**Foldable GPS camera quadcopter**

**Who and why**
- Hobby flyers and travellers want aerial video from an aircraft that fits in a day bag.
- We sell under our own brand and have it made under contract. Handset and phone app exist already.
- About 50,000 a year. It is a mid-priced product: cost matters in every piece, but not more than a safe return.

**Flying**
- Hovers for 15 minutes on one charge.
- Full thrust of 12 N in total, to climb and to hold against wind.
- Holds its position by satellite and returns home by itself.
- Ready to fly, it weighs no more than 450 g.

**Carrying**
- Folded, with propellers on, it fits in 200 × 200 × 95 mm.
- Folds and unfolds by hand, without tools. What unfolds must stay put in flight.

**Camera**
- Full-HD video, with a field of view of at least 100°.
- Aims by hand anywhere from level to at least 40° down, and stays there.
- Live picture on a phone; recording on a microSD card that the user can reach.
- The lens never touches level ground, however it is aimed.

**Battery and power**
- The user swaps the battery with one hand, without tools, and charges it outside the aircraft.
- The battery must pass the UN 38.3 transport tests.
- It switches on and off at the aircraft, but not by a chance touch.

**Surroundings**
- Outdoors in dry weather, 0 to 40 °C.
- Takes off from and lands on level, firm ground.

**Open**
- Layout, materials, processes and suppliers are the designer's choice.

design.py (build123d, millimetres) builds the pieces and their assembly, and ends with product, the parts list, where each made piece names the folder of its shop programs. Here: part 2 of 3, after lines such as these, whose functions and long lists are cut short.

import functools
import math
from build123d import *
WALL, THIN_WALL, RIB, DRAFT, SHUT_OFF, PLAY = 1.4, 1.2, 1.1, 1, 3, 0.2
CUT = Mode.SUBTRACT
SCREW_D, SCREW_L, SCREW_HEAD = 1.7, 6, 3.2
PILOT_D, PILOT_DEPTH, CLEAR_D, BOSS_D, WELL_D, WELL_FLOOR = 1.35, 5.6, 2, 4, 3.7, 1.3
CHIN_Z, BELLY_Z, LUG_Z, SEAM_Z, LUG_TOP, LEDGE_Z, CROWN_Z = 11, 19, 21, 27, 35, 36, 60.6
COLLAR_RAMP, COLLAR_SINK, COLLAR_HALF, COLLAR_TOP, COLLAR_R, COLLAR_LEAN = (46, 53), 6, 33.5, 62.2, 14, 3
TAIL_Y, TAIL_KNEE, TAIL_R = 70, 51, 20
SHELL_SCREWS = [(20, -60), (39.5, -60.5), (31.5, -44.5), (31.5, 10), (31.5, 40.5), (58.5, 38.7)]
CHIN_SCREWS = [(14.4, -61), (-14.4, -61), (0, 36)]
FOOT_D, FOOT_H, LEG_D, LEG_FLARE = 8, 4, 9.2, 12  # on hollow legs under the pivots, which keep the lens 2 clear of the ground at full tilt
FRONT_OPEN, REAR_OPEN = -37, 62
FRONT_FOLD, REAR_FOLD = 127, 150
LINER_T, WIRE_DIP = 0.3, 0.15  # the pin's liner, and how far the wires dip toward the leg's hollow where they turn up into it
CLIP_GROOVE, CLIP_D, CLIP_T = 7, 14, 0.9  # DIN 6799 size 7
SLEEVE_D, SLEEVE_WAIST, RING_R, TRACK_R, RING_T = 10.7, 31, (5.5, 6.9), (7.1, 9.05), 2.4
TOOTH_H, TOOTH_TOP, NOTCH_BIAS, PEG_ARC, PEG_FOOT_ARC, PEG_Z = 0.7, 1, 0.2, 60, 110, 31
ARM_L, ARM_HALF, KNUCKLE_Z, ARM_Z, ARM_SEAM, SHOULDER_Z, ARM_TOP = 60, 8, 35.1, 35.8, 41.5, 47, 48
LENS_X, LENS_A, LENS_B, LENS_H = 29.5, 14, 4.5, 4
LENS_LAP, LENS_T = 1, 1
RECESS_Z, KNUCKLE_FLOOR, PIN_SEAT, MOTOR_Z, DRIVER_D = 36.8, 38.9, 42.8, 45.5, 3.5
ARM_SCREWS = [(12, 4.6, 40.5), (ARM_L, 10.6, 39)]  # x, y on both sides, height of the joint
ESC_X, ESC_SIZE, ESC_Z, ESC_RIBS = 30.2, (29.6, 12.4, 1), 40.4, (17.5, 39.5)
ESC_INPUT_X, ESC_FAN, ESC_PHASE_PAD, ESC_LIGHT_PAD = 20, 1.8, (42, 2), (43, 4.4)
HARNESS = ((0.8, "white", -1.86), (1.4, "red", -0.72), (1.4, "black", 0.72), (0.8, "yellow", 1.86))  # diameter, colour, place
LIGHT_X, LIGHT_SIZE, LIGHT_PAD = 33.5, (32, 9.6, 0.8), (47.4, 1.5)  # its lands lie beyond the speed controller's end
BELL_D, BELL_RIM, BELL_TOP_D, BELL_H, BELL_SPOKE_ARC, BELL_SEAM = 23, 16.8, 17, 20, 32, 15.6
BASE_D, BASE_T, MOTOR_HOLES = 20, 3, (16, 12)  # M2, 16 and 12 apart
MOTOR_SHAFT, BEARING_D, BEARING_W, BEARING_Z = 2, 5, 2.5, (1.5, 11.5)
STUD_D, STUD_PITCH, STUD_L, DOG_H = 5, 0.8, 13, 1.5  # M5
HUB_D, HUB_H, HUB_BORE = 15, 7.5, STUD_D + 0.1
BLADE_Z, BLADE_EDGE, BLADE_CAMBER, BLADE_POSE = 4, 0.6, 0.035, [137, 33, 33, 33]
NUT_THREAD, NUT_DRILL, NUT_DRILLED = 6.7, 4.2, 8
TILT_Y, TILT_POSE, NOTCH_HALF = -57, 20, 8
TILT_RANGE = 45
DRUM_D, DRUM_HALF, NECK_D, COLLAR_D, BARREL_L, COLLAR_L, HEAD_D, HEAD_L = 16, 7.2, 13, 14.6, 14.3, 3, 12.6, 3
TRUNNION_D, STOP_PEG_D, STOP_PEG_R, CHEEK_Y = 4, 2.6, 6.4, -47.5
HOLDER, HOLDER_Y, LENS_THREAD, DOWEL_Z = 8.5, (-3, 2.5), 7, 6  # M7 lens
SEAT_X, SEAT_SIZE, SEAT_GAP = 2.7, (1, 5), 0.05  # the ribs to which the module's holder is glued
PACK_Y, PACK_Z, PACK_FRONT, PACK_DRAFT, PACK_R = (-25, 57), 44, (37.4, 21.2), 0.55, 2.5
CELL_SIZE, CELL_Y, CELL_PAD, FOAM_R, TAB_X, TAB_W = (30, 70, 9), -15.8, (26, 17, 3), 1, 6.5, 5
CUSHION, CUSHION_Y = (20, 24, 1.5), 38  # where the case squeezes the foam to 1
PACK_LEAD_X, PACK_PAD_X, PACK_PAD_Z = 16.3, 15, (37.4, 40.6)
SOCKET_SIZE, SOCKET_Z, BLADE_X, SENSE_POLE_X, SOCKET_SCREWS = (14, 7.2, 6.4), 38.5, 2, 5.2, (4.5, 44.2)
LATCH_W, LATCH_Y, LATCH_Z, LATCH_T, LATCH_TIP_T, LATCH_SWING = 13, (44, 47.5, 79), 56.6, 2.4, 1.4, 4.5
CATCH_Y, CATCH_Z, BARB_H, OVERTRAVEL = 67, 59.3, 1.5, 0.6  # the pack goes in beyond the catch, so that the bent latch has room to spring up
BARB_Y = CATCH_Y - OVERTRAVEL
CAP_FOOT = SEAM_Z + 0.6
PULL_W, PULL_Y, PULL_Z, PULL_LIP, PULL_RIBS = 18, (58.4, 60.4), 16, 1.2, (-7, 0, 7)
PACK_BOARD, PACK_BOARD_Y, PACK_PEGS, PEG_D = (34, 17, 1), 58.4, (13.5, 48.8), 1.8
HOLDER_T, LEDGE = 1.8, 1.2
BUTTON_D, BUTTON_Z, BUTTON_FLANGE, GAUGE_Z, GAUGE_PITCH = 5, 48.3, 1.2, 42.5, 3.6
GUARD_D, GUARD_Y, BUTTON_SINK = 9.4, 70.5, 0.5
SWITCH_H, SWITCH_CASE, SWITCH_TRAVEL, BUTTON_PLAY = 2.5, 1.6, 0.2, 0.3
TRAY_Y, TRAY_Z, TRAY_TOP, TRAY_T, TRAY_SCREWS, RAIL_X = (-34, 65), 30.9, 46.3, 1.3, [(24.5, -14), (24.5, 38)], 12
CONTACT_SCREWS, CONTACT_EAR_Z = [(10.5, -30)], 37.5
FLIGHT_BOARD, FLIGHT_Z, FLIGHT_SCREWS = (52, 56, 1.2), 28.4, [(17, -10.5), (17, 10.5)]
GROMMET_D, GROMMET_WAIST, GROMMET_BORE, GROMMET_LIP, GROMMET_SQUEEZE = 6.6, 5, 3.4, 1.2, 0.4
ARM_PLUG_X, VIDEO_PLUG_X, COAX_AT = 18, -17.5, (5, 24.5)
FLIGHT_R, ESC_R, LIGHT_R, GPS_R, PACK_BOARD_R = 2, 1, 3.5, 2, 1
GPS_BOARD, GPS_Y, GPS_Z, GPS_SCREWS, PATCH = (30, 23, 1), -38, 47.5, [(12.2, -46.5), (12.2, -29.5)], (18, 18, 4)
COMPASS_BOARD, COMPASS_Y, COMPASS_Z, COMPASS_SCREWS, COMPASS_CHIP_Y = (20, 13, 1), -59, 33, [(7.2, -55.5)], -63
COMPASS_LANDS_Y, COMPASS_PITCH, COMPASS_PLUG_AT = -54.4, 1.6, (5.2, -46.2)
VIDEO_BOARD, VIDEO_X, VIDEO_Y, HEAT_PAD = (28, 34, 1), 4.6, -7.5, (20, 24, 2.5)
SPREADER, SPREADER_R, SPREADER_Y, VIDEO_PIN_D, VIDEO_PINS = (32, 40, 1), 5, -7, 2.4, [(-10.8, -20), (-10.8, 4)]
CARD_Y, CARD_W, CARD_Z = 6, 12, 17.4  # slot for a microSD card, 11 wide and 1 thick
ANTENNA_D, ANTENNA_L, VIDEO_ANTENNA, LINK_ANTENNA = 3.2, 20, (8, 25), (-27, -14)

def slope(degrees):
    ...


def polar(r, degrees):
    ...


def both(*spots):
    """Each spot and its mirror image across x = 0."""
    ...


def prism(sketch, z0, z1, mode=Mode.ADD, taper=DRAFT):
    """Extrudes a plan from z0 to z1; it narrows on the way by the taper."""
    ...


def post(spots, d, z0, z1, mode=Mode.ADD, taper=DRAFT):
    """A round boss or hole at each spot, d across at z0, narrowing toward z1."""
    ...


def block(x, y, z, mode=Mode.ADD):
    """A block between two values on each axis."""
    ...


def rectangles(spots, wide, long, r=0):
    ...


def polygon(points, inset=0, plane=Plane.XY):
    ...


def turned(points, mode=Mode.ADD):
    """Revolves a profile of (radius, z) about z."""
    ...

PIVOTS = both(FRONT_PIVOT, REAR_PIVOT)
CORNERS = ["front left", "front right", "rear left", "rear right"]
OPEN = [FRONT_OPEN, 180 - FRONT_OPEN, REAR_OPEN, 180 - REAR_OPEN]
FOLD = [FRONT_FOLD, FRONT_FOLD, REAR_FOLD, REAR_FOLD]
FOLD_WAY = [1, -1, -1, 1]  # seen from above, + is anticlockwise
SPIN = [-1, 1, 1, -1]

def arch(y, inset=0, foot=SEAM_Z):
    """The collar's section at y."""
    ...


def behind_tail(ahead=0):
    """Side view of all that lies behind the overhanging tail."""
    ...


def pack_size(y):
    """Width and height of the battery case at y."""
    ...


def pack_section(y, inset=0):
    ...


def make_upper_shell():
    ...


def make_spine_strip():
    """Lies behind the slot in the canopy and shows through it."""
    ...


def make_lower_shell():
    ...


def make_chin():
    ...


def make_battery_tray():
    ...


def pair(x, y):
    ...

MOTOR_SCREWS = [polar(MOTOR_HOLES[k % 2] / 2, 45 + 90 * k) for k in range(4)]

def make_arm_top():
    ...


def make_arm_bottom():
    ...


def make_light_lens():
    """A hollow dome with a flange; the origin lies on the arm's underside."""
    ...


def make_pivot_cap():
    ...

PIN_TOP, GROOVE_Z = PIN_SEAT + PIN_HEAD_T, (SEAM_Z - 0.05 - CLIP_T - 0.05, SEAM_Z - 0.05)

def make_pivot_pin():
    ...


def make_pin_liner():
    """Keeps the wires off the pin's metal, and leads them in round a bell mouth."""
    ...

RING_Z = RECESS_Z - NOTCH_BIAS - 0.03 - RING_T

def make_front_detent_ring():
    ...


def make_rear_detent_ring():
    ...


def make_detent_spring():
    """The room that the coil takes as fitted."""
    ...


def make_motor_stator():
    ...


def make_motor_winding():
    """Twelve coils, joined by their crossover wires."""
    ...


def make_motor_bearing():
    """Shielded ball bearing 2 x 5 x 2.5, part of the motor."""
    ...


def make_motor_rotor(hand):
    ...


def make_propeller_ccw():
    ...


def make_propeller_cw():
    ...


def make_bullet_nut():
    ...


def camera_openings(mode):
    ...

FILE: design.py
def make_camera_shell():
    """One half, with the tilt axis along z and the lens toward -y; the other half is the same piece turned over."""
    front, neck, rim, step = -BARREL_L, NECK_D / 2, COLLAR_D / 2, COLLAR_L - BARREL_L
    with BuildPart(mode=Mode.PRIVATE) as room:
        post([(0, 0)], DRUM_D - 2 * THIN_WALL - 0.2, 0, DRUM_HALF - THIN_WALL)
        revolve(polygon([(0, 0), (neck - THIN_WALL, 0), (neck - THIN_WALL, front + THIN_WALL + 0.1), (0, front + THIN_WALL)]), Axis.Y)
        post(both((DOWEL_Z, 0)), 2 * DOWEL_Z - HOLDER - 0.2, 0, DRUM_HALF, CUT, -0.6)
        prism(rectangles(both((SEAT_X, sum(HOLDER_Y) / 2)), *SEAT_SIZE), HOLDER / 2 + SEAT_GAP, DRUM_HALF, CUT, -DRAFT)
    with BuildPart() as shell:
        revolve(polygon([(0, 0), (neck, 0), (neck, step + 0.1), (rim, step), (rim, front + 0.3), (0, front)]), Axis.Y)
        split(bisect_by=Plane.XY)
        post([(0, 0)], DRUM_D, 0, DRUM_HALF)
        post([(0, 0)], TRUNNION_D, DRUM_HALF, NOTCH_HALF + WALL, taper=0)
        post([(0, STOP_PEG_R)], STOP_PEG_D, DRUM_HALF, NOTCH_HALF + WALL, taper=0)
        add(room.part, mode=CUT)
        post([(0, 0)], TRUNNION_D - 2, DRUM_HALF - THIN_WALL, NOTCH_HALF, CUT, 0)
        camera_openings(CUT)
        post([(DOWEL_Z, 0)], 1.2, 0, -1.5, taper=0)
        post([(-DOWEL_Z, 0)], 1.2 + PLAY, 0, 2, CUT, 0)
    return shell.part


def make_camera_module():
    front, r = -BARREL_L - 0.05, HEAD_D / 2
    ring = -BARREL_L + THIN_WALL + 0.15
    with BuildPart() as module:
        revolve(polygon([(0, front - HEAD_L + 0.9), (2, front - HEAD_L + 0.9), (4.3, front - HEAD_L + 0.3), (4.5, front - HEAD_L), (r - 0.4, front - HEAD_L), (r, front - HEAD_L + 0.4),
                         (r, front), (LENS_THREAD / 2, front), (LENS_THREAD / 2, ring), (4.5, ring), (4.5, ring + 1.2), (LENS_THREAD / 2, ring + 1.2), (LENS_THREAD / 2, 0), (0, 0)]), Axis.Y)
        block((-HOLDER / 2, HOLDER / 2), HOLDER_Y, (-HOLDER / 2, HOLDER / 2))
    return module.part


def make_camera_lens():
    """The front element, part of the module."""
    seat = -BARREL_L - 0.05 - HEAD_L + 0.9
    with BuildPart() as lens:
        with BuildSketch():
            with BuildLine():
                dome = TangentArc((0, seat - 0.7), (2, seat), tangent=(1, 0))
                Polyline(dome @ 1, (0, seat), dome @ 0)
            make_face()
        revolve(axis=Axis.Y)
    return lens.part


def make_o_ring():
    with BuildPart() as ring:
        Torus(TRUNNION_D / 2 + 0.5, 0.5)
    return ring.part


# ---------------------------------------------------------------- battery

def stud_y(spots, d, y0, y1, mode=Mode.ADD, taper=DRAFT):
    """A boss or hole along y at each (x, z), d across at y0."""
    with BuildPart(mode=Mode.PRIVATE) as feature:
        post(spots, d, -y0, -y1, taper=taper)
    add(Plane.XZ.location * feature.part, mode=mode)


def rib_y(sketch, y0, y1, mode=Mode.ADD, taper=DRAFT):
    """Extrudes a sketch in (x, z) from y0 to y1."""
    with BuildPart(mode=Mode.PRIVATE) as feature:
        prism(sketch, -y0, -y1, taper=taper)
    add(Plane.XZ.location * feature.part, mode=mode)


def latch_width():
    """The latch is widest at the case's mouth."""
    sections = [Plane.XZ.offset(-y) * rectangles([(0, LATCH_Z)], LATCH_W - 2 * abs(y - PACK_Y[1]) * slope(SHUT_OFF), 14) for y in (LATCH_Y[0], PACK_Y[1], LATCH_Y[2])]
    with BuildPart(mode=Mode.PRIVATE) as width:
        loft(sections, ruled=True)
    return width.part


CELL_END = CELL_Y + CELL_SIZE[1]


def make_battery_case():
    (front, rear), (foot, root, tip) = PACK_Y, LATCH_Y
    roof, top, lean = PACK_Z + pack_size(rear)[1] / 2, LATCH_Z + LATCH_T, slope(PACK_DRAFT)
    with BuildPart(mode=Mode.PRIVATE) as latch:
        side = [(foot, roof - 0.7), (rear, roof - 0.7), (rear, roof), (root, roof + (rear - root) * lean), (root, LATCH_Z), (TAIL_Y, top - LATCH_TIP_T - 0.1), (tip, top - LATCH_TIP_T),
                (tip, top - (tip - rear) * lean), (BARB_Y, top - (BARB_Y - rear) * lean), (BARB_Y, top + BARB_H), (rear, top), (root - 1.2, top - (rear - root + 1.2) * lean), (foot, roof)]
        extrude(polygon(side, plane=Plane.YZ), amount=LATCH_W, both=True)
        add(latch_width(), mode=Mode.INTERSECT)
    with BuildPart(mode=Mode.PRIVATE) as ledges:  # their ends carry the cell holder
        rib_y(rectangles(both((pack_size(CELL_END)[0] / 2 - THIN_WALL, PACK_Z + 1)), 2 * LEDGE, RIB - 0.1), CELL_END, front + THIN_WALL, taper=-PACK_DRAFT)
        loft([pack_section(front, THIN_WALL / 2), pack_section(rear, THIN_WALL / 2)], mode=Mode.INTERSECT)
    with BuildPart() as case:
        loft([pack_section(front), pack_section(rear)])
        chamfer(case.edges().group_by(Axis.Y)[0], 0.9)
        add(latch.part)
        loft([pack_section(front + THIN_WALL, THIN_WALL), pack_section(rear, THIN_WALL)], mode=CUT)
        add(ledges.part)
        rib_y(rectangles(both((10.5, PACK_Z + 4)), RIB, 11.6), front + SOCKET_SIZE[1], front + THIN_WALL, taper=-0.6)  # with the socket, they back the cell pad
        stud_y(both(SOCKET_SCREWS), CLEAR_D, front, front + THIN_WALL, CUT, 0)
        block((-SOCKET_SIZE[0] / 2 - 0.1, SOCKET_SIZE[0] / 2 + 0.1), (front, front + THIN_WALL), (SOCKET_Z - SOCKET_SIZE[2] / 2 - 0.1, SOCKET_Z + SOCKET_SIZE[2] / 2 + 0.1), CUT)
    return case.part


def make_cell_holder():
    """A wall between the cells and their board, shut in between the case's ledges and the cap's tongues; the tabs and leads pass through it."""
    back, (wide, high) = CELL_END + HOLDER_T, (size - 2 * THIN_WALL - PLAY for size in pack_size(CELL_END))
    with BuildPart() as holder:
        rib_y(rectangles([(0, PACK_Z)], wide, high, PACK_R - THIN_WALL), CELL_END, back)
        stud_y(both(PACK_PEGS), BOSS_D - 0.6, back, PACK_BOARD_Y - 0.1)
        stud_y(both(PACK_PEGS), PEG_D, PACK_BOARD_Y - 0.1, PACK_BOARD_Y + PACK_BOARD[2] + 1.5)
        rib_y(rectangles(both(*[(TAB_X, PACK_Z + side * CELL_SIZE[2] / 2) for side in (1, -1)]), TAB_W + 1, 1.2, 0.5), CELL_END, back, CUT, 0)
        rib_y(rectangles(both((wide / 2, sum(PACK_PAD_Z) / 2 - 2)), 10, 10.4, 1), CELL_END, back, CUT, 0)
    return holder.part


SWITCH_Y = PACK_BOARD_Y + PACK_BOARD[2] + SWITCH_H
BUTTON_Y = SWITCH_Y + BUTTON_PLAY
GAUGE_X = [(k - 1.5) * GAUGE_PITCH for k in range(4)]
LATCH_WINDOW = ((-LATCH_W / 2, LATCH_W / 2), (BARB_Y, LATCH_Y[2]), (LATCH_Z - 1.05, LATCH_Z + LATCH_T + 0.3))


def pull_tab():
    """Hangs from the cap's foot: a finger hooks it while the thumb presses the latch."""
    (front, back), top = PULL_Y, SEAM_Z + 12
    with BuildPart(mode=Mode.PRIVATE) as tab:
        rib_y(rectangles([(0, (PULL_Z + top) / 2)], PULL_W, top - PULL_Z, 2), front, back)
        rib_y(rectangles([(x, (PULL_Z + top) / 2 + 1) for x in PULL_RIBS], THIN_WALL, top - PULL_Z - 2), back, back + 3)
        rib_y(rectangles([(0, PULL_Z + PULL_LIP / 2 + 0.2)], PULL_W - 4, PULL_LIP), front, front - PULL_LIP)
        block((-PULL_W / 2, PULL_W / 2), (front - 1, front), (CAP_FOOT, CAP_FOOT + 1))
        side = [(front - 2, PULL_Z - 1), (back - 0.5, PULL_Z - 1), (back + 4, PULL_Z + 9), (back + 4, top + 1.6), (front - 2, CAP_FOOT - 2.4)]
        extrude(polygon(side, plane=Plane.YZ), amount=PULL_W, both=True, mode=Mode.INTERSECT)
    return tab.part


def make_battery_cap():
    """The tail of the aircraft: it closes the collar's arch."""
    joint, face, pegs = PACK_Y[1], PACK_BOARD_Y + PACK_BOARD[2], both(PACK_PEGS)
    with BuildPart(mode=Mode.PRIVATE) as guard:  # stands round the button, against a chance touch
        stud_y([(0, BUTTON_Z)], GUARD_D, GUARD_Y, face, taper=-DRAFT)
        extrude(behind_tail(WALL / 2), amount=COLLAR_HALF, both=True, mode=Mode.INTERSECT)
    with BuildPart(mode=Mode.PRIVATE) as plate:
        extrude(behind_tail(WALL), amount=COLLAR_HALF, both=True)
        extrude(arch(joint - 5, WALL + 0.3, CAP_FOOT), amount=25, dir=(0, 1, 0), mode=Mode.INTERSECT)
    with BuildPart() as cap:
        loft([pack_section(joint), pack_section(TAIL_Y + 2)])
        wide, high = pack_size(joint)
        loft([pack_section(joint, THIN_WALL), Plane.XZ.offset(-TAIL_Y - 2) * rectangles([(0, PACK_Z)], wide - 2 * THIN_WALL - 0.3, high - 2 * THIN_WALL - 0.3, PACK_R - THIN_WALL)], mode=CUT)
        for inset, deep, end, taper in ((0.3, 1.6, TAIL_Y + 2, -0.6), (0.55, 1, joint - 0.9, 0)):  # six ribs stand out as tongues that locate it in the case
            x, z = (size / 2 - THIN_WALL - inset for size in (wide, high))
            rib_y(rectangles(both((8, PACK_Z + z), (8, PACK_Z - z)), RIB, deep), joint, end, taper=taper)
            rib_y(rectangles(both((x, PACK_Z)), deep, RIB), joint, end, taper=taper)
        stud_y(pegs, BOSS_D, face, TAIL_Y + 2, taper=-0.9)
        stud_y([(0, BUTTON_Z)], BUTTON_D + 2.6, BUTTON_Y + BUTTON_FLANGE, TAIL_Y + 2, taper=-0.6)
        add(plate.part)
        extrude(behind_tail(), amount=COLLAR_HALF + 1, both=True, mode=CUT)
        add([guard.part, pull_tab()])
        stud_y(pegs, PEG_D + 2 * PLAY, face, face + PILOT_DEPTH, CUT, 0.9)
        stud_y([(0, BUTTON_Z)], GUARD_D - 1.2, GUARD_Y, GUARD_Y - 1.5, CUT, 45)
        stud_y([(0, BUTTON_Z)], BUTTON_D + 0.3, SWITCH_Y, TAIL_Y + 2, CUT, -0.6)
        stud_y([(x, GAUGE_Z) for x in GAUGE_X], 1.6, face, TAIL_Y, CUT, 0)
        block(*LATCH_WINDOW, CUT)
    return cap.part


def make_power_button():
    """Along z from the switch outward."""
    long = GUARD_Y - BUTTON_SINK - BUTTON_Y
    with BuildPart() as button:
        post([(0, 0)], BUTTON_D + 1.6, 0, BUTTON_FLANGE, taper=0)
        post([(0, 0)], BUTTON_D, BUTTON_FLANGE, long, taper=0.6)
        fillet(button.edges().group_by(Axis.Z)[-1], 0.6)
        post([(0, 0)], BUTTON_D - 3, 0, long - 1.4, CUT, 0.6)
    return button.part


def make_power_switch():
    with BuildPart() as switch:
        prism(rectangles([(0, 0)], 4.2, 3.2), 0, SWITCH_CASE, taper=0)
        prism(rectangles([(0, 0)], 3.06, 2.26, 1), SWITCH_CASE, 0.8, CUT, 0)
    return switch.part


def make_switch_plunger():
    with BuildPart() as plunger:
        prism(rectangles([(0, 0)], 3, 2.2, 1), 0.8 + SWITCH_TRAVEL, SWITCH_H, taper=0)
    return plunger.part


def make_cell():
    """A pouch cell about its middle plane, from its nose; its two tabs reach the battery board."""
    wide, long, high = CELL_SIZE
    with BuildPart() as cell:
        block((-wide / 2, wide / 2), (0, long), (-high / 2, high / 2))
        fillet(cell.edges().filter_by(Axis.Y), 1.5)
        for x in (-TAB_X, TAB_X):
            block((x - TAB_W / 2, x + TAB_W / 2), (long, PACK_BOARD_Y - CELL_Y), (-0.15, 0.15))
    return cell.part


def slab(size, r=0):
    with BuildPart() as part:
        prism(rectangles([(0, 0)], *size[:2], r), 0, size[2], taper=0)
    return part.part


def make_cell_pad():
    return slab(CELL_PAD, FOAM_R)


def make_cell_cushion():
    return slab(CUSHION, FOAM_R)


SOCKET_HOLES = both((SOCKET_SCREWS[0], SOCKET_SCREWS[1] - SOCKET_Z))


def make_battery_socket():
    """Two poles for the power, and outside them one for the cells' middle tap and one for the thermistor; its flange is screwed to the case's nose."""
    wide, long, high = SOCKET_SIZE
    with BuildPart() as socket:
        block((-wide / 2, wide / 2), (0, long), (-high / 2, high / 2))
        block((-wide / 2 - 1.2, wide / 2 + 1.2), (THIN_WALL, THIN_WALL + 1), (-high / 2, high / 2))
        block((-wide / 2, wide / 2), (THIN_WALL, long), (high / 2, SOCKET_HOLES[0][1] + 2.4))
        stud_y(SOCKET_HOLES, PILOT_D, THIN_WALL, SCREW_L + 0.6, CUT, 0)
        for x in (BLADE_X, -BLADE_X, SENSE_POLE_X, -SENSE_POLE_X):
            block((x - 0.4, x + 0.4), (0, long - 1), (-2.3, 2.3), CUT)
    return socket.part


def make_contact_block():
    """Its face is the origin; two blades point aft."""
    ear = CONTACT_EAR_Z - SOCKET_Z
    spots = [(x, y - PACK_Y[0]) for x, y in both(*CONTACT_SCREWS)]
    with BuildPart() as contact:
        block((-7, 7), (-8, -PLAY), (-3.5, 3.5))
        prism(rectangles([(0, spots[0][1])], 26, 5.4, 2), ear, ear + WELL_FLOOR, taper=0)
        post(spots, CLEAR_D, ear, ear + WELL_FLOOR, CUT, 0)
        for x in (BLADE_X, -BLADE_X):
            block((x - 0.4, x + 0.4), (-PLAY, 5.5), (-2, 2))
    return contact.part


# ---------------------------------------------------------------- boards, plugs, small parts

def board(size, r, holes=(), d=0):
    with BuildPart() as part:
        prism(rectangles([(0, 0)], *size[:2], r), 0, size[2], taper=0)
        if holes:
            post(holes, d, 0, size[2], CUT, 0)
    return part.part


GPS_HOLES = [(x, y - GPS_Y) for x, y in both(*GPS_SCREWS)]
COMPASS_HOLES = [(x, y - COMPASS_Y) for x, y in both(*COMPASS_SCREWS)]
PACK_HOLES = both((PACK_PEGS[0], PACK_Z - PACK_PEGS[1]))
SPREADER_HOLES = [(x, y - SPREADER_Y) for x, y in VIDEO_PINS]


def make_flight_board():
    return board(FLIGHT_BOARD, FLIGHT_R, both(*FLIGHT_SCREWS), GROMMET_WAIST)


def make_speed_controller():
    return board(ESC_SIZE, ESC_R)


def make_light_board():
    return board(LIGHT_SIZE, LIGHT_R)


def make_gps_board():
    return board(GPS_BOARD, GPS_R, GPS_HOLES, CLEAR_D)


def make_compass_board():
    return board(COMPASS_BOARD, GPS_R, COMPASS_HOLES, CLEAR_D)


def make_battery_board():
    return board(PACK_BOARD, PACK_BOARD_R, PACK_HOLES, CLEAR_D)


def make_patch_antenna():
    return slab(PATCH, 1.5)


def make_heat_spreader():
    return board(SPREADER, SPREADER_R, SPREADER_HOLES, VIDEO_PIN_D + 2 * PLAY)


def make_thermal_pad():
    return slab(HEAT_PAD)


def make_video_board():
    top = VIDEO_BOARD[2]
    with BuildPart() as video:
        add(slab(VIDEO_BOARD, 1))
        block((-12, -2), (-9, 1), (top, top + 1.2))  # image processor
        block((0, VIDEO_BOARD[0] / 2 + 0.6), (CARD_Y - 7, CARD_Y + 7), (top, top + 1.9))  # push-push card socket: it fills the height under the belly, with its mouth in the chin's slot
        block((1, VIDEO_BOARD[0] / 2 + 0.6), (CARD_Y - 5.6, CARD_Y + 5.6), (top + 0.5, top + 1.65), CUT)
        block((-6 - VIDEO_X, 6 - VIDEO_X), (-17, -13), (top, top + 1.2))  # flex socket
        block((-11, -2), (4, 12), (top, top + 1.6))  # radio
    return video.part


def plug(socket, reach, high):
    """A board socket with its plug in it: the mouth lies at y = 0 and looks toward +y."""
    wide, long = socket
    with BuildPart() as part:
        block((-wide / 2, wide / 2), (-long, 0), (0, high))
        block((0.5 - wide / 2, wide / 2 - 0.5), (0, reach), (0.4, high - 0.4))
        block((-wide / 6, wide / 6), (-long / 4, reach / 2), (high - 0.4, high + 0.8))  # key and latch
    return part.part


ARM_PLUG, SUPPLY_PLUG, GPS_PLUG, VIDEO_PLUG = ((11, 8.5), 6.5, 4.4), ((10.2, 9), 8, 5.2), ((8, 4.3), 2.5, 2.9), (2.9, 6, 5.6)


def make_arm_plug():  # Molex Nano-Fit, 4 ways
    return plug(*ARM_PLUG)


def make_supply_plug():  # XT30
    return plug(*SUPPLY_PLUG)


def make_gps_plug():  # JST SH, 6 ways
    return plug(*GPS_PLUG)


def make_upright_plug():  # JST SH, 4 ways, upright
    return slab(VIDEO_PLUG, 0.3)


def make_antenna():
    with BuildPart() as sleeve:
        post([(0, 0)], ANTENNA_D, -ANTENNA_L / 2, ANTENNA_L / 2, taper=0)
        chamfer(sleeve.edges().filter_by(GeomType.CIRCLE), 0.5)
    return sleeve.part


def make_grommet():
    r, waist, bore, thick = GROMMET_D / 2, GROMMET_WAIST / 2, GROMMET_BORE / 2, FLIGHT_BOARD[2]
    with BuildPart() as grommet:
        turned([(bore, -GROMMET_LIP), (r, -GROMMET_LIP), (r, 0), (waist, 0), (waist, thick), (r, thick), (r, thick + GROMMET_LIP), (bore, thick + GROMMET_LIP)])
    return grommet.part


def make_foot():
    with BuildPart() as foot:
        post([(0, 0)], FOOT_D, 0, -FOOT_H, taper=9)
    return foot.part


def screw(d, long, head, high, point, washer=0):
    with BuildPart() as part:
        turned([(0, -long), (point[0] / 2, -long), (d / 2, point[1] - long), (d / 2, 0), (head / 2, 0), (head / 2, high * 0.55), (head / 3, high), (0, high)])
        if washer:
            post([(0, 0)], washer, 0, 0.4, taper=0)
        for wide, narrow in ((head / 2, 0.4), (0.4, head / 2)):
            prism(rectangles([(0, 0)], wide, narrow), high, high * 0.35, CUT, 0)
    return part.part


def make_screw():
    return screw(SCREW_D, SCREW_L, SCREW_HEAD, 1.4, (0.3, 1.36))


def make_board_screw():
    return screw(SCREW_D, SCREW_L, SCREW_HEAD, 1.4, (0.3, 1.36), 5)


def make_motor_screw():
    return screw(2, 4, 4, 1.6, (1.5, 0.24))


def make_pivot_clip():
    with BuildPart() as clip:
        post([(0, 0)], CLIP_D, 0, CLIP_T, taper=0)
        post([(0, 0)], CLIP_GROOVE, 0, CLIP_T, CUT, 0)
        block((0, CLIP_D), (-3, 3), (0, CLIP_T), CUT)
    return clip.part


# ---------------------------------------------------------------- where things lie

OVER = (0, 180, 0)  # turned over, left for right
ARMS = [Location((x, y, 0), (0, 0, angle)) for (x, y), angle in zip(PIVOTS, OPEN)]
MOTORS = [arm * Pos(ARM_L, 0, MOTOR_Z) for arm in ARMS]
ROTORS = [Location(motor.position, (0, 0, heading)) for motor, heading in zip(MOTORS, BLADE_POSE)]
CAMERA = Location((0, TILT_Y, BELLY_Z), (TILT_POSE, 0, 0))
FLIGHT_FACE, GPS_FACE = FLIGHT_Z - FLIGHT_BOARD[2], GPS_Z - GPS_BOARD[2]
ARM_PLUGS = [Location((x, math.copysign(FLIGHT_BOARD[1] / 2, y), FLIGHT_FACE), (0, 180, 0 if y > 0 else 180)) for x, y in both((ARM_PLUG_X, -1), (ARM_PLUG_X, 1))]
LIGHT_Z = ARM_Z + WALL + LENS_T + LIGHT_SIZE[2]
VIDEO_Z = CHIN_Z + WALL + SPREADER[2] + HEAT_PAD[2]
COMPASS_FACE = COMPASS_Z - COMPASS_BOARD[2]


def laid(body, corners, d, place=Location()):
    """Points and headings of a lead that runs through the corners, with bends of a little over three diameters."""
    corners, radius = [(place * Pos(*corner)).position for corner in corners], 3.02 * d
    ways = [(b - a).normalized() for a, b in zip(corners, corners[1:])]
    points = [(corners[0], ways[0])]
    for corner, before, after in zip(corners[1:], ways, ways[1:]):
        turn = math.radians(before.get_angle(after)) / 2
        bend = max(radius, 1.5 / math.tan(turn))
        middle = corner + (after - before).normalized() * bend * (1 / math.cos(turn) - 1)
        points += [(corner - before * bend * math.tan(turn), before), (middle, (before + after).normalized()), (corner + after * bend * math.tan(turn), after)]
    points.append((corners[-1], ways[-1]))
    points = [point for point, last in zip(points, [None, *points]) if last is None or (point[0] - last[0]).length > 0.3]
    return [[body, list(at), list(way)] for at, way in points]


def cable(d, colour, *stretches):
    return {"d": d, "finish": f"{colour} rubber", "through": [point for stretch in stretches for point in laid(stretch[0], stretch[1], d, *stretch[2:])]}


def arm_cables(k):
    """Throttle, supply, return and light wires side by side through the pivot pin's liner.
    The phase and light wires lie in loops under the pod: they are long enough to be soldered with the boards out of the arm, and the arm's halves side by side."""
    arm, body, pivot, mouth = ARMS[k], f"{CORNERS[k]} arm", Vector(PIVOTS[k]), ARM_PLUGS[k].position
    aft, low, high, pads = math.copysign(1, mouth.Y), LUG_Z + WALL + 0.85, ARM_TOP - 3.2, ESC_Z + ESC_SIZE[2]
    start, turn = Vector(mouth.X, mouth.Y + aft * ARM_PLUG[1]), Vector(mouth.X, 48 if aft > 0 else -44.5)
    heading = (pivot - turn).normalized()
    left, across = Vector(-heading.Y, heading.X), Vector(-aft, 0)
    mitre = (left + across) / (1 + left.dot(across))
    twisted = (left + Vector(polar(1, OPEN[k] + 90))).normalized()  # half way up the pin
    at = lambda spot, z: (spot.X, spot.Y, z)
    cables = []
    for way, (d, colour, side) in enumerate(HARNESS):
        in_body = [at(start + across * (way - 1.5) * 2.5, FLIGHT_FACE - ARM_PLUG[2] / 2), at(turn + mitre * side, low), at(pivot + left * side, low - WIRE_DIP), at(pivot + left * side, SEAM_Z + 1)]
        in_arm = [(0, side, KNUCKLE_FLOOR), (0, side, high), (13, side, high), (ESC_INPUT_X - 2.5, side * ESC_FAN, pads + d / 2), (ESC_INPUT_X, side * ESC_FAN, pads + d / 2)]
        in_pin = [at(pivot + twisted * side, z) for z in (SLEEVE_WAIST + 1, SLEEVE_WAIST + 1.5)]
        cables.append(cable(d, colour, ("frame", in_body), ("frame", in_pin), (body, in_arm, arm)))
    for side in (-1, 0, 1):
        out, lane, z = 1.1 + 1.1 * side, 4.3 + 1.1 * side, MOTOR_Z - 4.6
        phase = [(ARM_L - BASE_D / 2, out, MOTOR_Z + 1.6), (46.9, out, MOTOR_Z + 1.6), (46.9, out, z), (52, out, z), (57, lane, z), (68 + 1.1 * side, lane, z), (68 + 1.1 * side, -lane, z),
                 (55, -lane, z), (47 - side, 1.2 - lane, pads + 0.5), (ESC_PHASE_PAD[0], -side * ESC_PHASE_PAD[1], pads + 0.5)]
        cables.append(cable(1, "black", (body, phase, arm)))
    for side, colour in ((-1, "red"), (1, "yellow")):
        z = LIGHT_Z + 0.4
        loop = [(*ESC_LIGHT_PAD, ESC_Z - 0.4), (48, ESC_LIGHT_PAD[1], z), (52, 6.2, z), (57, 6.2, z), (57, LIGHT_PAD[1], z), (*LIGHT_PAD, z)]
        cables.append(cable(0.7, colour, (body, [(x, side * y, z) for x, y, z in loop], arm)))
    return cables

def body_cables():
    plug_y, plug_z, back, lead_y = -FLIGHT_BOARD[1] / 2 - SUPPLY_PLUG[1], FLIGHT_FACE - SUPPLY_PLUG[2] / 2, PACK_Y[0] - 8, PACK_Y[0] + 3.4
    gps_z, flight_z, video_z = GPS_FACE - GPS_PLUG[2] / 2, FLIGHT_FACE - GPS_PLUG[2] / 2, VIDEO_Z + VIDEO_BOARD[2] + 0.5
    link_z, (sleeve_x, sleeve_y), sleeve_z = BELLY_Z + WALL + ANTENNA_D / 2, VIDEO_ANTENNA, CHIN_Z + WALL + ANTENNA_D / 2
    (link_x, link_y), wave, video_back = LINK_ANTENNA, CHIN_Z + 2.2, VIDEO_Y + VIDEO_BOARD[1] / 2
    cables = [
        cable(0.3, "black", ("camera", [(0, HOLDER_Y[1], 0), (0, DRUM_D / 2, 0)], CAMERA),
              ("frame", [(0, -43.5, BELLY_Z + 2), (0, -40, wave), (0, -36, wave), (0, -32, video_z), (0, VIDEO_Y - VIDEO_BOARD[1] / 2, video_z)])),
        # long enough to be plugged in with the lower shell lying beside the body
        cable(0.8, "grey", ("frame", [(*COAX_AT, FLIGHT_FACE - 0.5), (COAX_AT[0], 31, link_z + 3.5), (-8, 31, link_z), (-8, 15, link_z), (link_x, 15, link_z), (link_x, link_y + ANTENNA_L / 2, link_z)]))]
    for way, colour in enumerate(("red", "black", "yellow", "green", "blue", "white")):
        y, z = 2.5 - way, SEAM_Z + 6
        x = 26 - 0.7 * y
        cables.append(cable(0.6, colour, ("frame", [(GPS_BOARD[0] / 2 + GPS_PLUG[1], GPS_Y + y, gps_z), (x, GPS_Y + y, gps_z), (x, y, z), (31.8, y, z), (31.8, y, flight_z),
                                                    (FLIGHT_BOARD[0] / 2 + GPS_PLUG[1], y, flight_z)])))
    for way, colour in enumerate(("red", "black", "yellow", "green")):
        y, z = 1.5 - way, video_z - 0.75 * (way + 1)  # the video lead's loop lets the chin lie beside the belly while it is plugged in
        cables.append(cable(0.7, colour, ("frame", [(VIDEO_PLUG_X, y, FLIGHT_FACE - VIDEO_PLUG[2]), (VIDEO_PLUG_X, y, z), (VIDEO_PLUG_X, 22, z), (-13, 22, z), (-13, -3, z), (-13, y - 12, video_z),
                                                    (VIDEO_X - VIDEO_BOARD[0] / 2 + 1, y - 12, video_z)])))
        (x, socket_y), land, z = COMPASS_PLUG_AT, -y * COMPASS_PITCH, COMPASS_FACE - 2.7
        cables.append(cable(0.6, colour, ("frame", [(x - y, socket_y, GPS_FACE - VIDEO_PLUG[2]), (x - y, socket_y, z), (land, COMPASS_LANDS_Y, z), (land, COMPASS_LANDS_Y, COMPASS_FACE)])))
    for side, colour, pad_z in ((-1, "black", PACK_PAD_Z[0]), (1, "red", PACK_PAD_Z[1])):
        z = SOCKET_Z + side * 1.2
        pack_lead = lambda way: [(way * SOCKET_SIZE[0] / 2, lead_y, z), (way * PACK_LEAD_X, lead_y, z), (way * PACK_LEAD_X, PACK_BOARD_Y - 5, z), (way * PACK_PAD_X, PACK_BOARD_Y, pad_z)]
        cables += [  # plus and minus run side by side all the way, to spare the compass
            cable(2.3, colour, ("frame", [(-side * BLADE_X, back, SOCKET_Z), (-side * 1.2, plug_y - 7.2, SOCKET_Z), (-side * 1.2, plug_y - 7.2, plug_z), (-side * 2.5, plug_y, plug_z)])),
            cable(2.3, colour, ("battery", pack_lead(-1))),
            cable(1, "blue" if side > 0 else "white", ("battery", pack_lead(1))),  # middle tap and thermistor
            cable(0.8, "grey", ("frame", [(side * sleeve_x, video_back - 1.5, video_z), (side * sleeve_x, video_back + 1.5, video_z), (side * sleeve_x, sleeve_y - ANTENNA_L / 2, sleeve_z)]))]
    return cables


if __name__ == "__main__":
    arm_top, arm_bottom, lens, cap, pin, clip = make_arm_top(), make_arm_bottom(), make_light_lens(), make_pivot_cap(), make_pivot_pin(), make_pivot_clip()
    front_ring, rear_ring, spring, liner = make_front_detent_ring(), make_rear_detent_ring(), make_detent_spring(), make_pin_liner()
    controller, light = make_speed_controller(), make_light_board()
    stator, winding, bearing, rotor_cw, rotor_ccw = make_motor_stator(), make_motor_winding(), make_motor_bearing(), make_motor_rotor("CW"), make_motor_rotor("CCW")
    clockwise, anticlockwise, nut = make_propeller_cw(), make_propeller_ccw(), make_bullet_nut()
    tapping, board_screw, motor_screw = make_screw(), make_board_screw(), make_motor_screw()
    camera_shell, o_ring, cell, antenna, grommet, foot = make_camera_shell(), make_o_ring(), make_cell(), make_antenna(), make_grommet(), make_foot()
    arm_plug, gps_plug, upright_plug, cushion = make_arm_plug(), make_gps_plug(), make_upright_plug(), make_cell_cushion()
    assembly = Compound(children=[
        Location() * make_upper_shell(),  # Upper shell-1
        Location() * make_spine_strip(),  # Spine strip-1
        Location() * make_lower_shell(),  # Lower shell-1
        Location() * make_chin(),  # Chin-1
        Location() * make_battery_tray(),  # Battery tray-1
        *[Location((x, y, SEAM_Z - WELL_FLOOR), OVER) * tapping for x, y in both(*SHELL_SCREWS)],  # Shell screw
        *[Location((x, y, BELLY_Z - WELL_FLOOR), OVER) * tapping for x, y in CHIN_SCREWS],  # Chin screw
        *[Location((x, y, TRAY_TOP - WELL_FLOOR), OVER) * tapping for x, y in both(*TRAY_SCREWS)],  # Tray screw
        *[Location((x, y, FOOT_H)) * foot for x, y in PIVOTS],  # Foot
        *[arm * arm_top for arm in ARMS],  # Arm top
        *[arm * arm_bottom for arm in ARMS],  # Arm bottom
        *[arm * Location((*spot, z - WELL_FLOOR), OVER) * tapping for arm in ARMS for x, y, z in ARM_SCREWS for spot in pair(x, y)],  # Arm screw
        *[arm * cap for arm in ARMS],  # Pivot cap
        *[arm * pin for arm in ARMS],  # Pivot pin
        *[arm * Pos(0, 0, GROOVE_Z[1] - CLIP_T) * clip for arm in ARMS],  # Pivot clip
        *[arm * liner for arm in ARMS],  # Pin liner
        *[arm * Rot(0, 0, way * FRONT_FOLD / 2) * front_ring for arm, way in zip(ARMS[:2], FOLD_WAY[:2])],  # Front detent ring
        *[arm * Rot(0, 0, way * REAR_FOLD / 2) * rear_ring for arm, way in zip(ARMS[2:], FOLD_WAY[2:])],  # Rear detent ring
        *[arm * Pos(0, 0, SEAM_Z + WALL) * spring for arm in ARMS],  # Detent spring
        *[arm * Pos(LENS_X, 0, ARM_Z) * lens for arm in ARMS[:2]],  # Front light lens
        *[arm * Pos(LENS_X, 0, ARM_Z) * lens for arm in ARMS[2:]],  # Rear light lens
        *[arm * Location((LIGHT_X, 0, LIGHT_Z), (180, 0, 0)) * light for arm in ARMS],  # Light board
        *[arm * Pos(ESC_X, 0, ESC_Z) * controller for arm in ARMS],  # Speed controller
        *[motor * stator for motor in MOTORS],  # Motor stator
        *[motor * winding for motor in MOTORS],  # Motor winding
        *[motor * Pos(0, 0, z) * bearing for motor in MOTORS for z in BEARING_Z],  # Motor bearing
        *[motor * Location((x, y, -WALL), OVER) * motor_screw for motor in MOTORS for x, y in MOTOR_SCREWS],  # Motor screw
        *[place * rotor_cw for place, spin in zip(ROTORS, SPIN) if spin < 0],  # Motor rotor CW
        *[place * rotor_ccw for place, spin in zip(ROTORS, SPIN) if spin > 0],  # Motor rotor CCW
        *[place * Pos(0, 0, BELL_H) * clockwise for place, spin in zip(ROTORS, SPIN) if spin < 0],  # Propeller CW
        *[place * Pos(0, 0, BELL_H) * anticlockwise for place, spin in zip(ROTORS, SPIN) if spin > 0],  # Propeller CCW
        *[place * Pos(0, 0, BELL_H + HUB_H) * nut for place, spin in zip(ROTORS, SPIN) if spin < 0],  # Black nut
        *[place * Pos(0, 0, BELL_H + HUB_H) * nut for place, spin in zip(ROTORS, SPIN) if spin > 0],  # Silver nut
        *[CAMERA * Rot(0, 90 * side, 0) * camera_shell for side in (1, -1)],  # Camera shell
        CAMERA * make_camera_module(),  # Camera module-1
        CAMERA * make_camera_lens(),  # Camera lens-1
        *[CAMERA * Location((side * (DRUM_HALF + NOTCH_HALF) / 2, 0, 0), (0, 90, 0)) * o_ring for side in (1, -1)],  # Tilt O-ring
        Location((0, SPREADER_Y, CHIN_Z + WALL)) * make_heat_spreader(),  # Heat spreader-1
        Location((VIDEO_X, VIDEO_Y, VIDEO_Z - HEAT_PAD[2])) * make_thermal_pad(),  # Thermal pad-1
        Location((VIDEO_X, VIDEO_Y, VIDEO_Z)) * make_video_board(),  # Video board-1
        *[Location((x, y, CHIN_Z + WALL + ANTENNA_D / 2), (90, 0, 0)) * antenna for x, y in both(VIDEO_ANTENNA)],  # Video antenna
        Location((*LINK_ANTENNA, BELLY_Z + WALL + ANTENNA_D / 2), (90, 0, 0)) * antenna,  # Link antenna-1
        Location((0, 0, FLIGHT_Z), OVER) * make_flight_board(),  # Flight board-1
        *[Location((x, y, FLIGHT_FACE)) * grommet for x, y in both(*FLIGHT_SCREWS)],  # Grommet
        *[Location((x, y, FLIGHT_FACE - GROMMET_LIP + GROMMET_SQUEEZE), OVER) * board_screw for x, y in both(*FLIGHT_SCREWS)],  # Board screw
        *[place * arm_plug for place in ARM_PLUGS],  # Arm plug
        Location((0, -FLIGHT_BOARD[1] / 2, FLIGHT_FACE), (0, 180, 180)) * make_supply_plug(),  # Supply plug-1
        Location((VIDEO_PLUG_X, 0, FLIGHT_FACE), OVER) * upright_plug,  # Video plug-1
        Location((FLIGHT_BOARD[0] / 2, 0, FLIGHT_FACE), (0, 180, 90)) * gps_plug,  # GPS plug-1
        Location((GPS_BOARD[0] / 2, GPS_Y, GPS_FACE), (0, 180, 90)) * gps_plug,  # GPS plug-2
        Location((0, GPS_Y, GPS_Z), OVER) * make_gps_board(),  # GPS board-1
        Location((0, GPS_Y, GPS_Z)) * make_patch_antenna(),  # GPS patch antenna-1
        *[Location((x, y, GPS_FACE), OVER) * tapping for x, y in both(*GPS_SCREWS)],  # GPS screw
        Location((0, COMPASS_Y, COMPASS_Z), OVER) * make_compass_board(),  # Compass board-1
        *[Location((x, y, COMPASS_FACE), OVER) * tapping for x, y in both(*COMPASS_SCREWS)],  # Compass screw
        Location((*COMPASS_PLUG_AT, GPS_FACE), (0, 180, 90)) * upright_plug,  # Compass plug-1
        Location((0, PACK_Y[0], SOCKET_Z)) * make_contact_block(),  # Contact block-1
        *[Location((x, y, CONTACT_EAR_Z + WELL_FLOOR)) * tapping for x, y in both(*CONTACT_SCREWS)],  # Contact screw
        Location() * make_battery_case(),  # Battery case-1
        Location() * make_battery_cap(),  # Battery cap-1
        Location((0, PACK_Y[0], SOCKET_Z)) * make_battery_socket(),  # Battery socket-1
        Location((0, CELL_Y, PACK_Z), (90, 0, 0)) * make_cell_pad(),  # Cell pad-1
        Location() * make_cell_holder(),  # Cell holder-1
        *[Location((0, CELL_Y, PACK_Z + side * CELL_SIZE[2] / 2)) * cell for side in (-1, 1)],  # Battery cell
        *[Location((0, CUSHION_Y, PACK_Z + side * CELL_SIZE[2]), (90 - 90 * side, 0, 90)) * cushion for side in (-1, 1)],  # Cell cushion
        Location((0, PACK_BOARD_Y, PACK_Z), (-90, 0, 0)) * make_battery_board(),  # Battery board-1
        *[Location((x, PACK_Y[0], z), (90, 0, 0)) * tapping for x, z in both(SOCKET_SCREWS)],  # Battery screw
        Location((0, SWITCH_Y - SWITCH_H, BUTTON_Z), (-90, 0, 0)) * make_power_switch(),  # Power switch-1
        Location((0, SWITCH_Y - SWITCH_H, BUTTON_Z), (-90, 0, 0)) * make_switch_plunger(),  # Switch plunger-1
        Location((0, BUTTON_Y, BUTTON_Z), (-90, 0, 0)) * make_power_button(),  # Power button-1
    ])

    def copies(name, count, k=0):
        """The k-th set of so many copies."""
        return [f"{name}-{k * count + n + 1}" for n in range(count)]

    def made(folder, material, finish):
        return {"folder": folder, "material": material, "finish": finish}

    def bought(name, finish, material, grams, **more):
        return {"bought": name, "finish": finish, "material": material, "grams": grams, **more}

    def put(names, way, travel):
        return {"put": [names] if isinstance(names, str) else names, "from": list(way), "travel": travel}

    UP, DOWN, AFT, AHEAD = (0, 0, 1), (0, 0, -1), (0, 1, 0), (0, -1, 0)
    GREY, BLACK, MOTOR = "#3c3d41 plastic", "#18181a plastic", "1806 brushless outrunner motor, sensorless, 1700 rpm/V, 7.4 V 6 A; M5 stud, left-hand on the clockwise ones"
    MODULE, SWITCH, TAPPING = "camera module 1080p, 110 degree M7 lens, with flex", "tactile switch PTS810, 4 N, self-returning", f"TAPPING {SCREW_D}x{SCREW_L}"
    STUD = [{"male": True, "d": STUD_D, "pitch": STUD_PITCH, "from": [0, 0, BELL_H + STUD_L], "to": [0, 0, BELL_H + HUB_H - 2]}]
    NUT = [{"male": False, "d": STUD_D, "pitch": STUD_PITCH, "from": [0, 0, 0], "to": [0, 0, NUT_THREAD]}]
    PRESSED = BUTTON_PLAY + SWITCH_TRAVEL
    LENSES = copies("Front light lens", 2) + copies("Rear light lens", 2)
    RINGS = copies("Front detent ring", 2) + copies("Rear detent ring", 2)
    HANDS = [("CW", "Black", 1), ("CCW", "Silver", 1), ("CCW", "Silver", 2), ("CW", "Black", 2)]
    SPINNERS = [[f"Motor rotor {hand}-{n}", f"Propeller {hand}-{n}", f"{colour} nut-{n}"] for hand, colour, n in HANDS]
    PACK = ["Battery case-1", "Battery cap-1", "Battery socket-1", "Cell pad-1", "Cell holder-1", *copies("Battery cell", 2), *copies("Cell cushion", 2), "Battery board-1",
            *copies("Battery screw", 2), "Power switch-1"]

    def blades(k, heading):
        """The value of a rotor's joint that lays its blades along a heading, with the arm open."""
        return {f"{CORNERS[k]} rotor": (SPIN[k] * (heading - BLADE_POSE[k]) + 90) % 180 - 90}

    def mirrored(k, heading):
        return 180 - heading if k % 2 else heading

    def clear_to_fold(k):
        """The blades on that side are turned out of each other's way first."""
        front, rear = (FRONT_OPEN, 162) if k < 2 else (10, REAR_OPEN + 90)
        return blades(k % 2, mirrored(k, front)) | blades(k % 2 + 2, mirrored(k, rear))

    def arm_steps(k):
        n = k + 1
        return [
            {"group": f"pod {n}", "steps": [
                {"put": [f"Arm top-{n}"]},
                put([f"Motor stator-{n}", f"Motor winding-{n}", *copies("Motor bearing", 2, k), SPINNERS[k][0]], UP, 20),
                put(copies("Motor screw", 4, k), DOWN, 12)]},
            {"group": f"root {n}", "steps": [{"put": [f"Arm bottom-{n}"]}, put(f"Pivot pin-{n}", UP, 20), put(f"Pin liner-{n}", DOWN, 22), put(LENSES[k], UP, 12)]}]

    def fit_arm(k):
        """The open root goes on the shell first. The ready-made harness, whose plug stays in the body, is fed up through the pin by its four tinned ends;
        these are soldered to the speed controller, which already hangs on the leads of its motor and light. Then the boards are laid in and the arm is closed."""
        n = k + 1
        return [put(f"@root {n}", UP, 15), put(f"Pivot clip-{n}", (*polar(-1, OPEN[k]), 0), 14), put(f"Light board-{n}", UP, 8), put(f"Speed controller-{n}", UP, 8),
                put(f"@pod {n}", UP, 12), put(copies("Arm screw", 4, k), DOWN, 15), put(f"Pivot cap-{n}", UP, 10)]

    running = lambda turns: {f"{corner} rotor": 360 * turns for corner in CORNERS}
    parked = lambda values: {joint: 360 * 6 + value for joint, value in values.items()}
    product = {
        "name": "Foldable GPS camera quadcopter",
        "yearly": 50000,
        "pieces": {
            "Upper shell": made("upper_shell", "ABS", GREY),
            "Spine strip": made("spine_strip", "ABS", "#e6e7e9 plastic"),
            "Lower shell": made("lower_shell", "ABS", GREY),
            "Chin": made("chin", "ABS", GREY),
            "Battery tray": made("battery_tray", "ABS", BLACK),
            "Arm top": made("arm_top", "ABS", GREY),
            "Arm bottom": made("arm_bottom", "ABS", GREY),
            "Pivot cap": made("pivot_cap", "ABS", GREY),
            "Pivot pin": made("pivot_pin", "aluminium 6061-T6", "aluminium"),
            "Front detent ring": made("front_detent_ring", "acetal (POM)", "white plastic"),
            "Rear detent ring": made("rear_detent_ring", "acetal (POM)", BLACK),
            "Detent spring": made("detent_spring", "stainless steel 304", "stainless steel"),
            # the lenses are translucent, amber and green
            "Front light lens": made("light_lens", "PC", "#e8b070 plastic"),
            "Rear light lens": made("light_lens", "PC", "#70c8b0 plastic"),
            "Propeller CW": made("propeller_cw", "PA6-GF30", BLACK),
            "Propeller CCW": made("propeller_ccw", "PA6-GF30", BLACK),
            "Black nut": made("black_nut", "aluminium 6061-T6", "#26262a anodised") | {"threads": [NUT[0] | {"left": True}]},
            "Silver nut": made("silver_nut", "aluminium 6061-T6", "aluminium") | {"threads": NUT},
            "Camera shell": made("camera_shell", "ABS", BLACK),
            "Battery case": made("battery_case", "ABS", GREY),
            "Battery cap": made("battery_cap", "ABS", GREY),
            "Power button": made("power_button", "ABS", BLACK),
            "Cell pad": made("cell_pad", "foam", "black foam"),
            "Cell holder": made("cell_holder", "ABS", BLACK),
            "Heat spreader": made("heat_spreader", "aluminium 5052-H32", "aluminium"),
            "Cell cushion": made("cell_cushion", "foam", "white foam"),  # its outer liner stays on, so that the case slides over it
            "Flight board": made("flight_board", "FR4", "green"),
            "Speed controller": made("speed_controller", "FR4", "green"),
            "Light board": made("light_board", "FR4", "white"),
            "GPS board": made("gps_board", "FR4", "blue"),
            "Compass board": made("compass_board", "FR4", "blue"),
            "Battery board": made("battery_board", "FR4", "green"),
            "Motor stator": bought(MOTOR, "dark grey paint", "steel", 7, threads=[
                {"male": False, "d": 2, "pitch": 0.4, "from": [x, y, 0], "to": [x, y, BASE_T]} for x, y in MOTOR_SCREWS]),
            "Motor winding": bought(MOTOR, "copper", "copper", 4),
            "Motor bearing": bought(MOTOR, "steel", "steel", 0.25),
            "Motor rotor CW": bought(MOTOR, "black paint", "steel", 7.5, threads=[STUD[0] | {"left": True}]),
            "Motor rotor CCW": bought(MOTOR, "black paint", "steel", 7.5, threads=STUD),
            "Camera module": bought(MODULE, BLACK, "PC", 2.5),
            "Camera lens": bought(MODULE, "#7a3560 glass", "glass", 0.015),
            "Video board": bought("5 GHz Wi-Fi video recorder module with card socket, 5 V 2 W", "#14301e plastic", "FR4", 7),
            "Thermal pad": bought("silicone thermal pad 20 x 24 x 2.5, 2 W/mK, adhesive on both faces", "#8fa8c8 rubber", "silicone", 3),
            "Pin liner": bought("flanged PTFE insulating sleeve 4.7 x 5.3 x 19", "white plastic", "PTFE", 0.2),
            "Video antenna": bought("5 GHz sleeve antenna on coaxial lead", BLACK, "brass", 0.6),
            "Link antenna": bought("2.4 GHz sleeve antenna on coaxial lead, U.FL", BLACK, "brass", 0.6),
            "GPS patch antenna": bought("ceramic GPS patch antenna 18 x 18 x 4", "#c8b090 plastic", "ceramic", 6),
            "Battery cell": bought("lithium polymer pouch cell 903070, 3.7 V 1.8 Ah 25C", "aluminium", "aluminium", 42),
            "Battery socket": bought("blade battery socket with screw flange, 2 poles of 30 A and 2 of 2 A", BLACK, "PA6", 2),
            "Contact block": bought("blade battery contact block, 2 poles, 30 A", BLACK, "PA6", 2),
            "Power switch": bought(SWITCH, "steel", "steel", 0.08),
            "Switch plunger": bought(SWITCH, BLACK, "PA6", 0.01),
            "Arm plug": bought("Molex Nano-Fit socket and plug, 4 ways, 8 A", BLACK, "PA6", 1.2),
            "Supply plug": bought("XT30 socket and plug, 30 A peak", "yellow plastic", "PA6", 2.5),
            "GPS plug": bought("JST SH socket and plug, 6 ways", "white plastic", "PA6", 0.2),
            "Video plug": bought("JST SH socket and plug, 4 ways", "white plastic", "PA6", 0.2),
            "Compass plug": bought("JST SH socket and plug, 4 ways", "white plastic", "PA6", 0.2),
            "Grommet": bought("silicone damping grommet 6.6 x 3.6", "blue rubber", "silicone", 0.1),
            "Board screw": bought("washer-head tapping screw 1.7 x 6", "steel", "steel", 0.2, threads=[
                {"male": True, "d": SCREW_D, "pitch": -0.765, "from": [0, 0, 0], "to": [0, 0, -SCREW_L]}]),
            **{name: {"bought": TAPPING} for name in ("Shell screw", "Chin screw", "Tray screw", "Arm screw", "GPS screw", "Compass screw", "Contact screw", "Battery screw")},
            "Motor screw": {"bought": "ISO7045 M2x4"},  # bought with a nylon locking patch, since liquid thread lock cracks ABS
            "Pivot clip": {"bought": f"DIN6799 {CLIP_GROOVE}"},
            "Tilt O-ring": {"bought": f"ORING {TRUNNION_D}x1"},
            "Foot": {"bought": f"FOOT {FOOT_D}x{FOOT_H}"},
        },
        "bodies": {
            "frame": ["Upper shell-1"],
            **{f"{corner} arm": [f"{name}-{k + 1}" for name in ("Arm top", "Arm bottom", "Pivot cap", "Pivot pin", "Pin liner", "Pivot clip", "Light board", "Speed controller", "Motor stator", "Motor winding")]
               + [LENSES[k], *copies("Arm screw", 4, k), *copies("Motor screw", 4, k), *copies("Motor bearing", 2, k)] for k, corner in enumerate(CORNERS)},
            **{f"{corner} detent": [RINGS[k]] for k, corner in enumerate(CORNERS)},
            **{f"{corner} propeller": SPINNERS[k] for k, corner in enumerate(CORNERS)},
            "camera": [*copies("Camera shell", 2), "Camera module-1", "Camera lens-1"],
            "battery": PACK,
            "button": ["Power button-1"],
            "plunger": ["Switch plunger-1"],
        },
        "joins": [
            ["Spine strip-1", "Upper shell-1", "glue"], ["Camera shell-1", "Camera shell-2", "glue"], ["Camera lens-1", "Camera module-1", "glue"],
            *[["Camera module-1", name, "glue"] for name in copies("Camera shell", 2)],
            ["Heat spreader-1", "Chin-1", "glue"], ["Thermal pad-1", "Heat spreader-1", "glue"], ["Video board-1", "Thermal pad-1", "glue"],
            ["Link antenna-1", "Lower shell-1", "glue"], ["GPS patch antenna-1", "GPS board-1", "solder"], ["GPS plug-2", "GPS board-1", "solder"], ["Compass plug-1", "GPS board-1", "solder"],
            ["Battery cap-1", "Battery case-1", "weld"], ["Power switch-1", "Battery board-1", "solder"],
            ["Battery cell-1", "Battery cell-2", "glue"], ["Cell pad-1", "Battery cell-2", "glue"], ["Battery socket-1", "Cell pad-1", "glue"], ["Cell holder-1", "Battery cell-2", "glue"],
            *[[f"Cell cushion-{n}", f"Battery cell-{n}", "glue"] for n in (1, 2)],
            *[[name, "Battery board-1", "solder"] for name in copies("Battery cell", 2)],
            *[[name, "Lower shell-1", "glue"] for name in copies("Foot", 4)],
            *[[name, "Chin-1", "glue"] for name in copies("Video antenna", 2)],
            *[[name, "Flight board-1", "solder"] for name in [*copies("Arm plug", 4), "Supply plug-1", "Video plug-1", "GPS plug-1"]],
            *[join for n in range(1, 5) for join in ([f"Pivot pin-{n}", f"Arm bottom-{n}", "press"], [f"Pin liner-{n}", f"Pivot pin-{n}", "press"], [f"Pivot cap-{n}", f"Arm top-{n}", "snap"],
                                                     [LENSES[n - 1], f"Arm bottom-{n}", "glue"], [f"Light board-{n}", LENSES[n - 1], "glue"])],
        ],
        "joints": [
            *[joint for k, corner in enumerate(CORNERS) for joint in (
                {"name": f"{corner} fold", "type": "hinge", "on": "frame", "moves": f"{corner} arm", "at": [*PIVOTS[k], LUG_TOP], "axis": [0, 0, FOLD_WAY[k]], "range": [0, FOLD[k]],
                 "after": clear_to_fold(k), "holds_by": [RINGS[k], f"Arm bottom-{k + 1}"]},
                {"name": f"{corner} detent", "type": "slide", "on": "frame", "moves": f"{corner} detent", "at": [*PIVOTS[k], RING_Z], "axis": [0, 0, 1], "range": [NOTCH_BIAS - TOOTH_H, 0]},
                {"name": f"{corner} rotor", "type": "hinge", "on": f"{corner} arm", "moves": f"{corner} propeller", "at": list(MOTORS[k].position + Vector(0, 0, BELL_H / 2)), "axis": [0, 0, SPIN[k]]})],
            {"name": "camera tilt", "type": "hinge", "on": "frame", "moves": "camera", "at": [0, TILT_Y, BELLY_Z], "axis": [1, 0, 0], "range": [-TILT_POSE, TILT_RANGE - TILT_POSE],
             "holds_by": ["Tilt O-ring-1", "Camera shell-1"]},
            {"name": "battery", "type": "slide", "on": "frame", "moves": "battery", "at": [0, PACK_Y[1], PACK_Z], "axis": list(AFT), "range": [0, 100], "comes_out": True,
             "after": {"latch": LATCH_SWING}, "holds_by": ["Battery case-1", "Upper shell-1"]},
            {"name": "power button", "type": "slide", "on": "battery", "moves": "button", "at": [0, BUTTON_Y, BUTTON_Z], "axis": list(AHEAD), "range": [0, PRESSED], "holds_by": "hand"},
            {"name": "power switch", "type": "slide", "on": "battery", "moves": "plunger", "at": [0, SWITCH_Y, BUTTON_Z], "axis": list(AHEAD), "range": [0, SWITCH_TRAVEL]},
        ],
        "limbs": [{"name": "latch", "of": "Battery case-1", "box": [[-LATCH_W, LATCH_Y[1], LATCH_Z - 0.5], [LATCH_W, LATCH_Y[2] + 1, LATCH_Z + 4]],
                   "at": [0, LATCH_Y[1], LATCH_Z + LATCH_T / 2], "axis": [-1, 0, 0], "range": [0, LATCH_SWING]}],
        "stops": [
            *[{"joint": f"{corner} fold", "at": at, "between": [f"Arm bottom-{k + 1}", "Upper shell-1"]} for k, corner in enumerate(CORNERS) for at in (0, FOLD[k])],
            {"joint": "camera tilt", "at": -TILT_POSE, "between": ["Camera shell-1", "Chin-1"]},
            {"joint": "camera tilt", "at": TILT_RANGE - TILT_POSE, "between": ["Camera shell-1", "Lower shell-1"]},
            {"joint": "battery", "at": 0, "between": ["Battery case-1", "Battery tray-1"]},
            {"joint": "power button", "at": 0, "between": ["Power button-1", "Battery cap-1"]},
            {"joint": "power switch", "at": SWITCH_TRAVEL, "between": ["Switch plunger-1", "Power switch-1"]},
        ],
        "followers": [{"joint": f"{corner} detent", "between": [RINGS[k], f"Arm bottom-{k + 1}"], "toward": 1} for k, corner in enumerate(CORNERS)]
                     + [{"joint": "power switch", "between": ["Switch plunger-1", "Power button-1"], "toward": -1}],
        "springs": [{"copy": f"Detent spring-{k + 1}", "from": ["frame", [*PIVOTS[k], SEAM_Z + WALL]], "to": [f"{corner} detent", [*PIVOTS[k], RING_Z]]} for k, corner in enumerate(CORNERS)],
        # 1,700 rpm/V gives 0.0056 N m/A: 0.032 N m at 6 A, of which 0.3 A is idle current, and 10,000 rpm under the propeller's load
        "drives": [{"joint": f"{corner} rotor", "by": [f"Motor stator-{k + 1}", SPINNERS[k][0]], "rated": 0.02, "peak": 0.032, "speed": 60000} for k, corner in enumerate(CORNERS)],
        "balances": True,
        # Rails and leads:
        #   7.4 V, 6.5 A hovering and 25 A peak: cells > battery board (protection in the minus lead; power switch and two 15 A fuses side by side in the plus lead) > 18 AWG pair > blade contacts > 18 AWG pair > XT30 > flight board
        #   7.4 V, 6 A peak to each arm: flight board > Nano-Fit plug > red and black 22 AWG through the pivot pin > speed controller > three phase wires > motor
        #   throttle: flight controller's timer > white wire > speed controller, which commutates from back-EMF; no encoders, no brakes
        #   lights, 7.4 V 25 mA each: speed controller's supply > light board > yellow wire > switch on the flight board
        #   5 V 0.5 A: step-down converter on the flight board > four-way lead > video board > flex > camera; two coaxial leads > video antennas
        #   3.3 V 0.15 A: regulator on the flight board > controller, inertial sensor, barometer, radio (coaxial lead > link antenna), and six-way lead > GPS board > four-way lead > compass board
        #   charging: out of the aircraft and switched on, on a 2-cell balance charger through all four poles of the battery's socket: plus, minus, the middle tap (2 A fuse) and a thermistor that ends a hot charge
        #   stop: the handset stops the motors, or the flight controller by itself after touchdown, in a tip-over or when the handset falls silent on the ground;
        #   then the power button, held for two seconds, opens the battery's power switch, which cuts all four drives; each speed controller stops a stalled motor
        "cables": [lead for k in range(4) for lead in arm_cables(k)] + body_cables(),
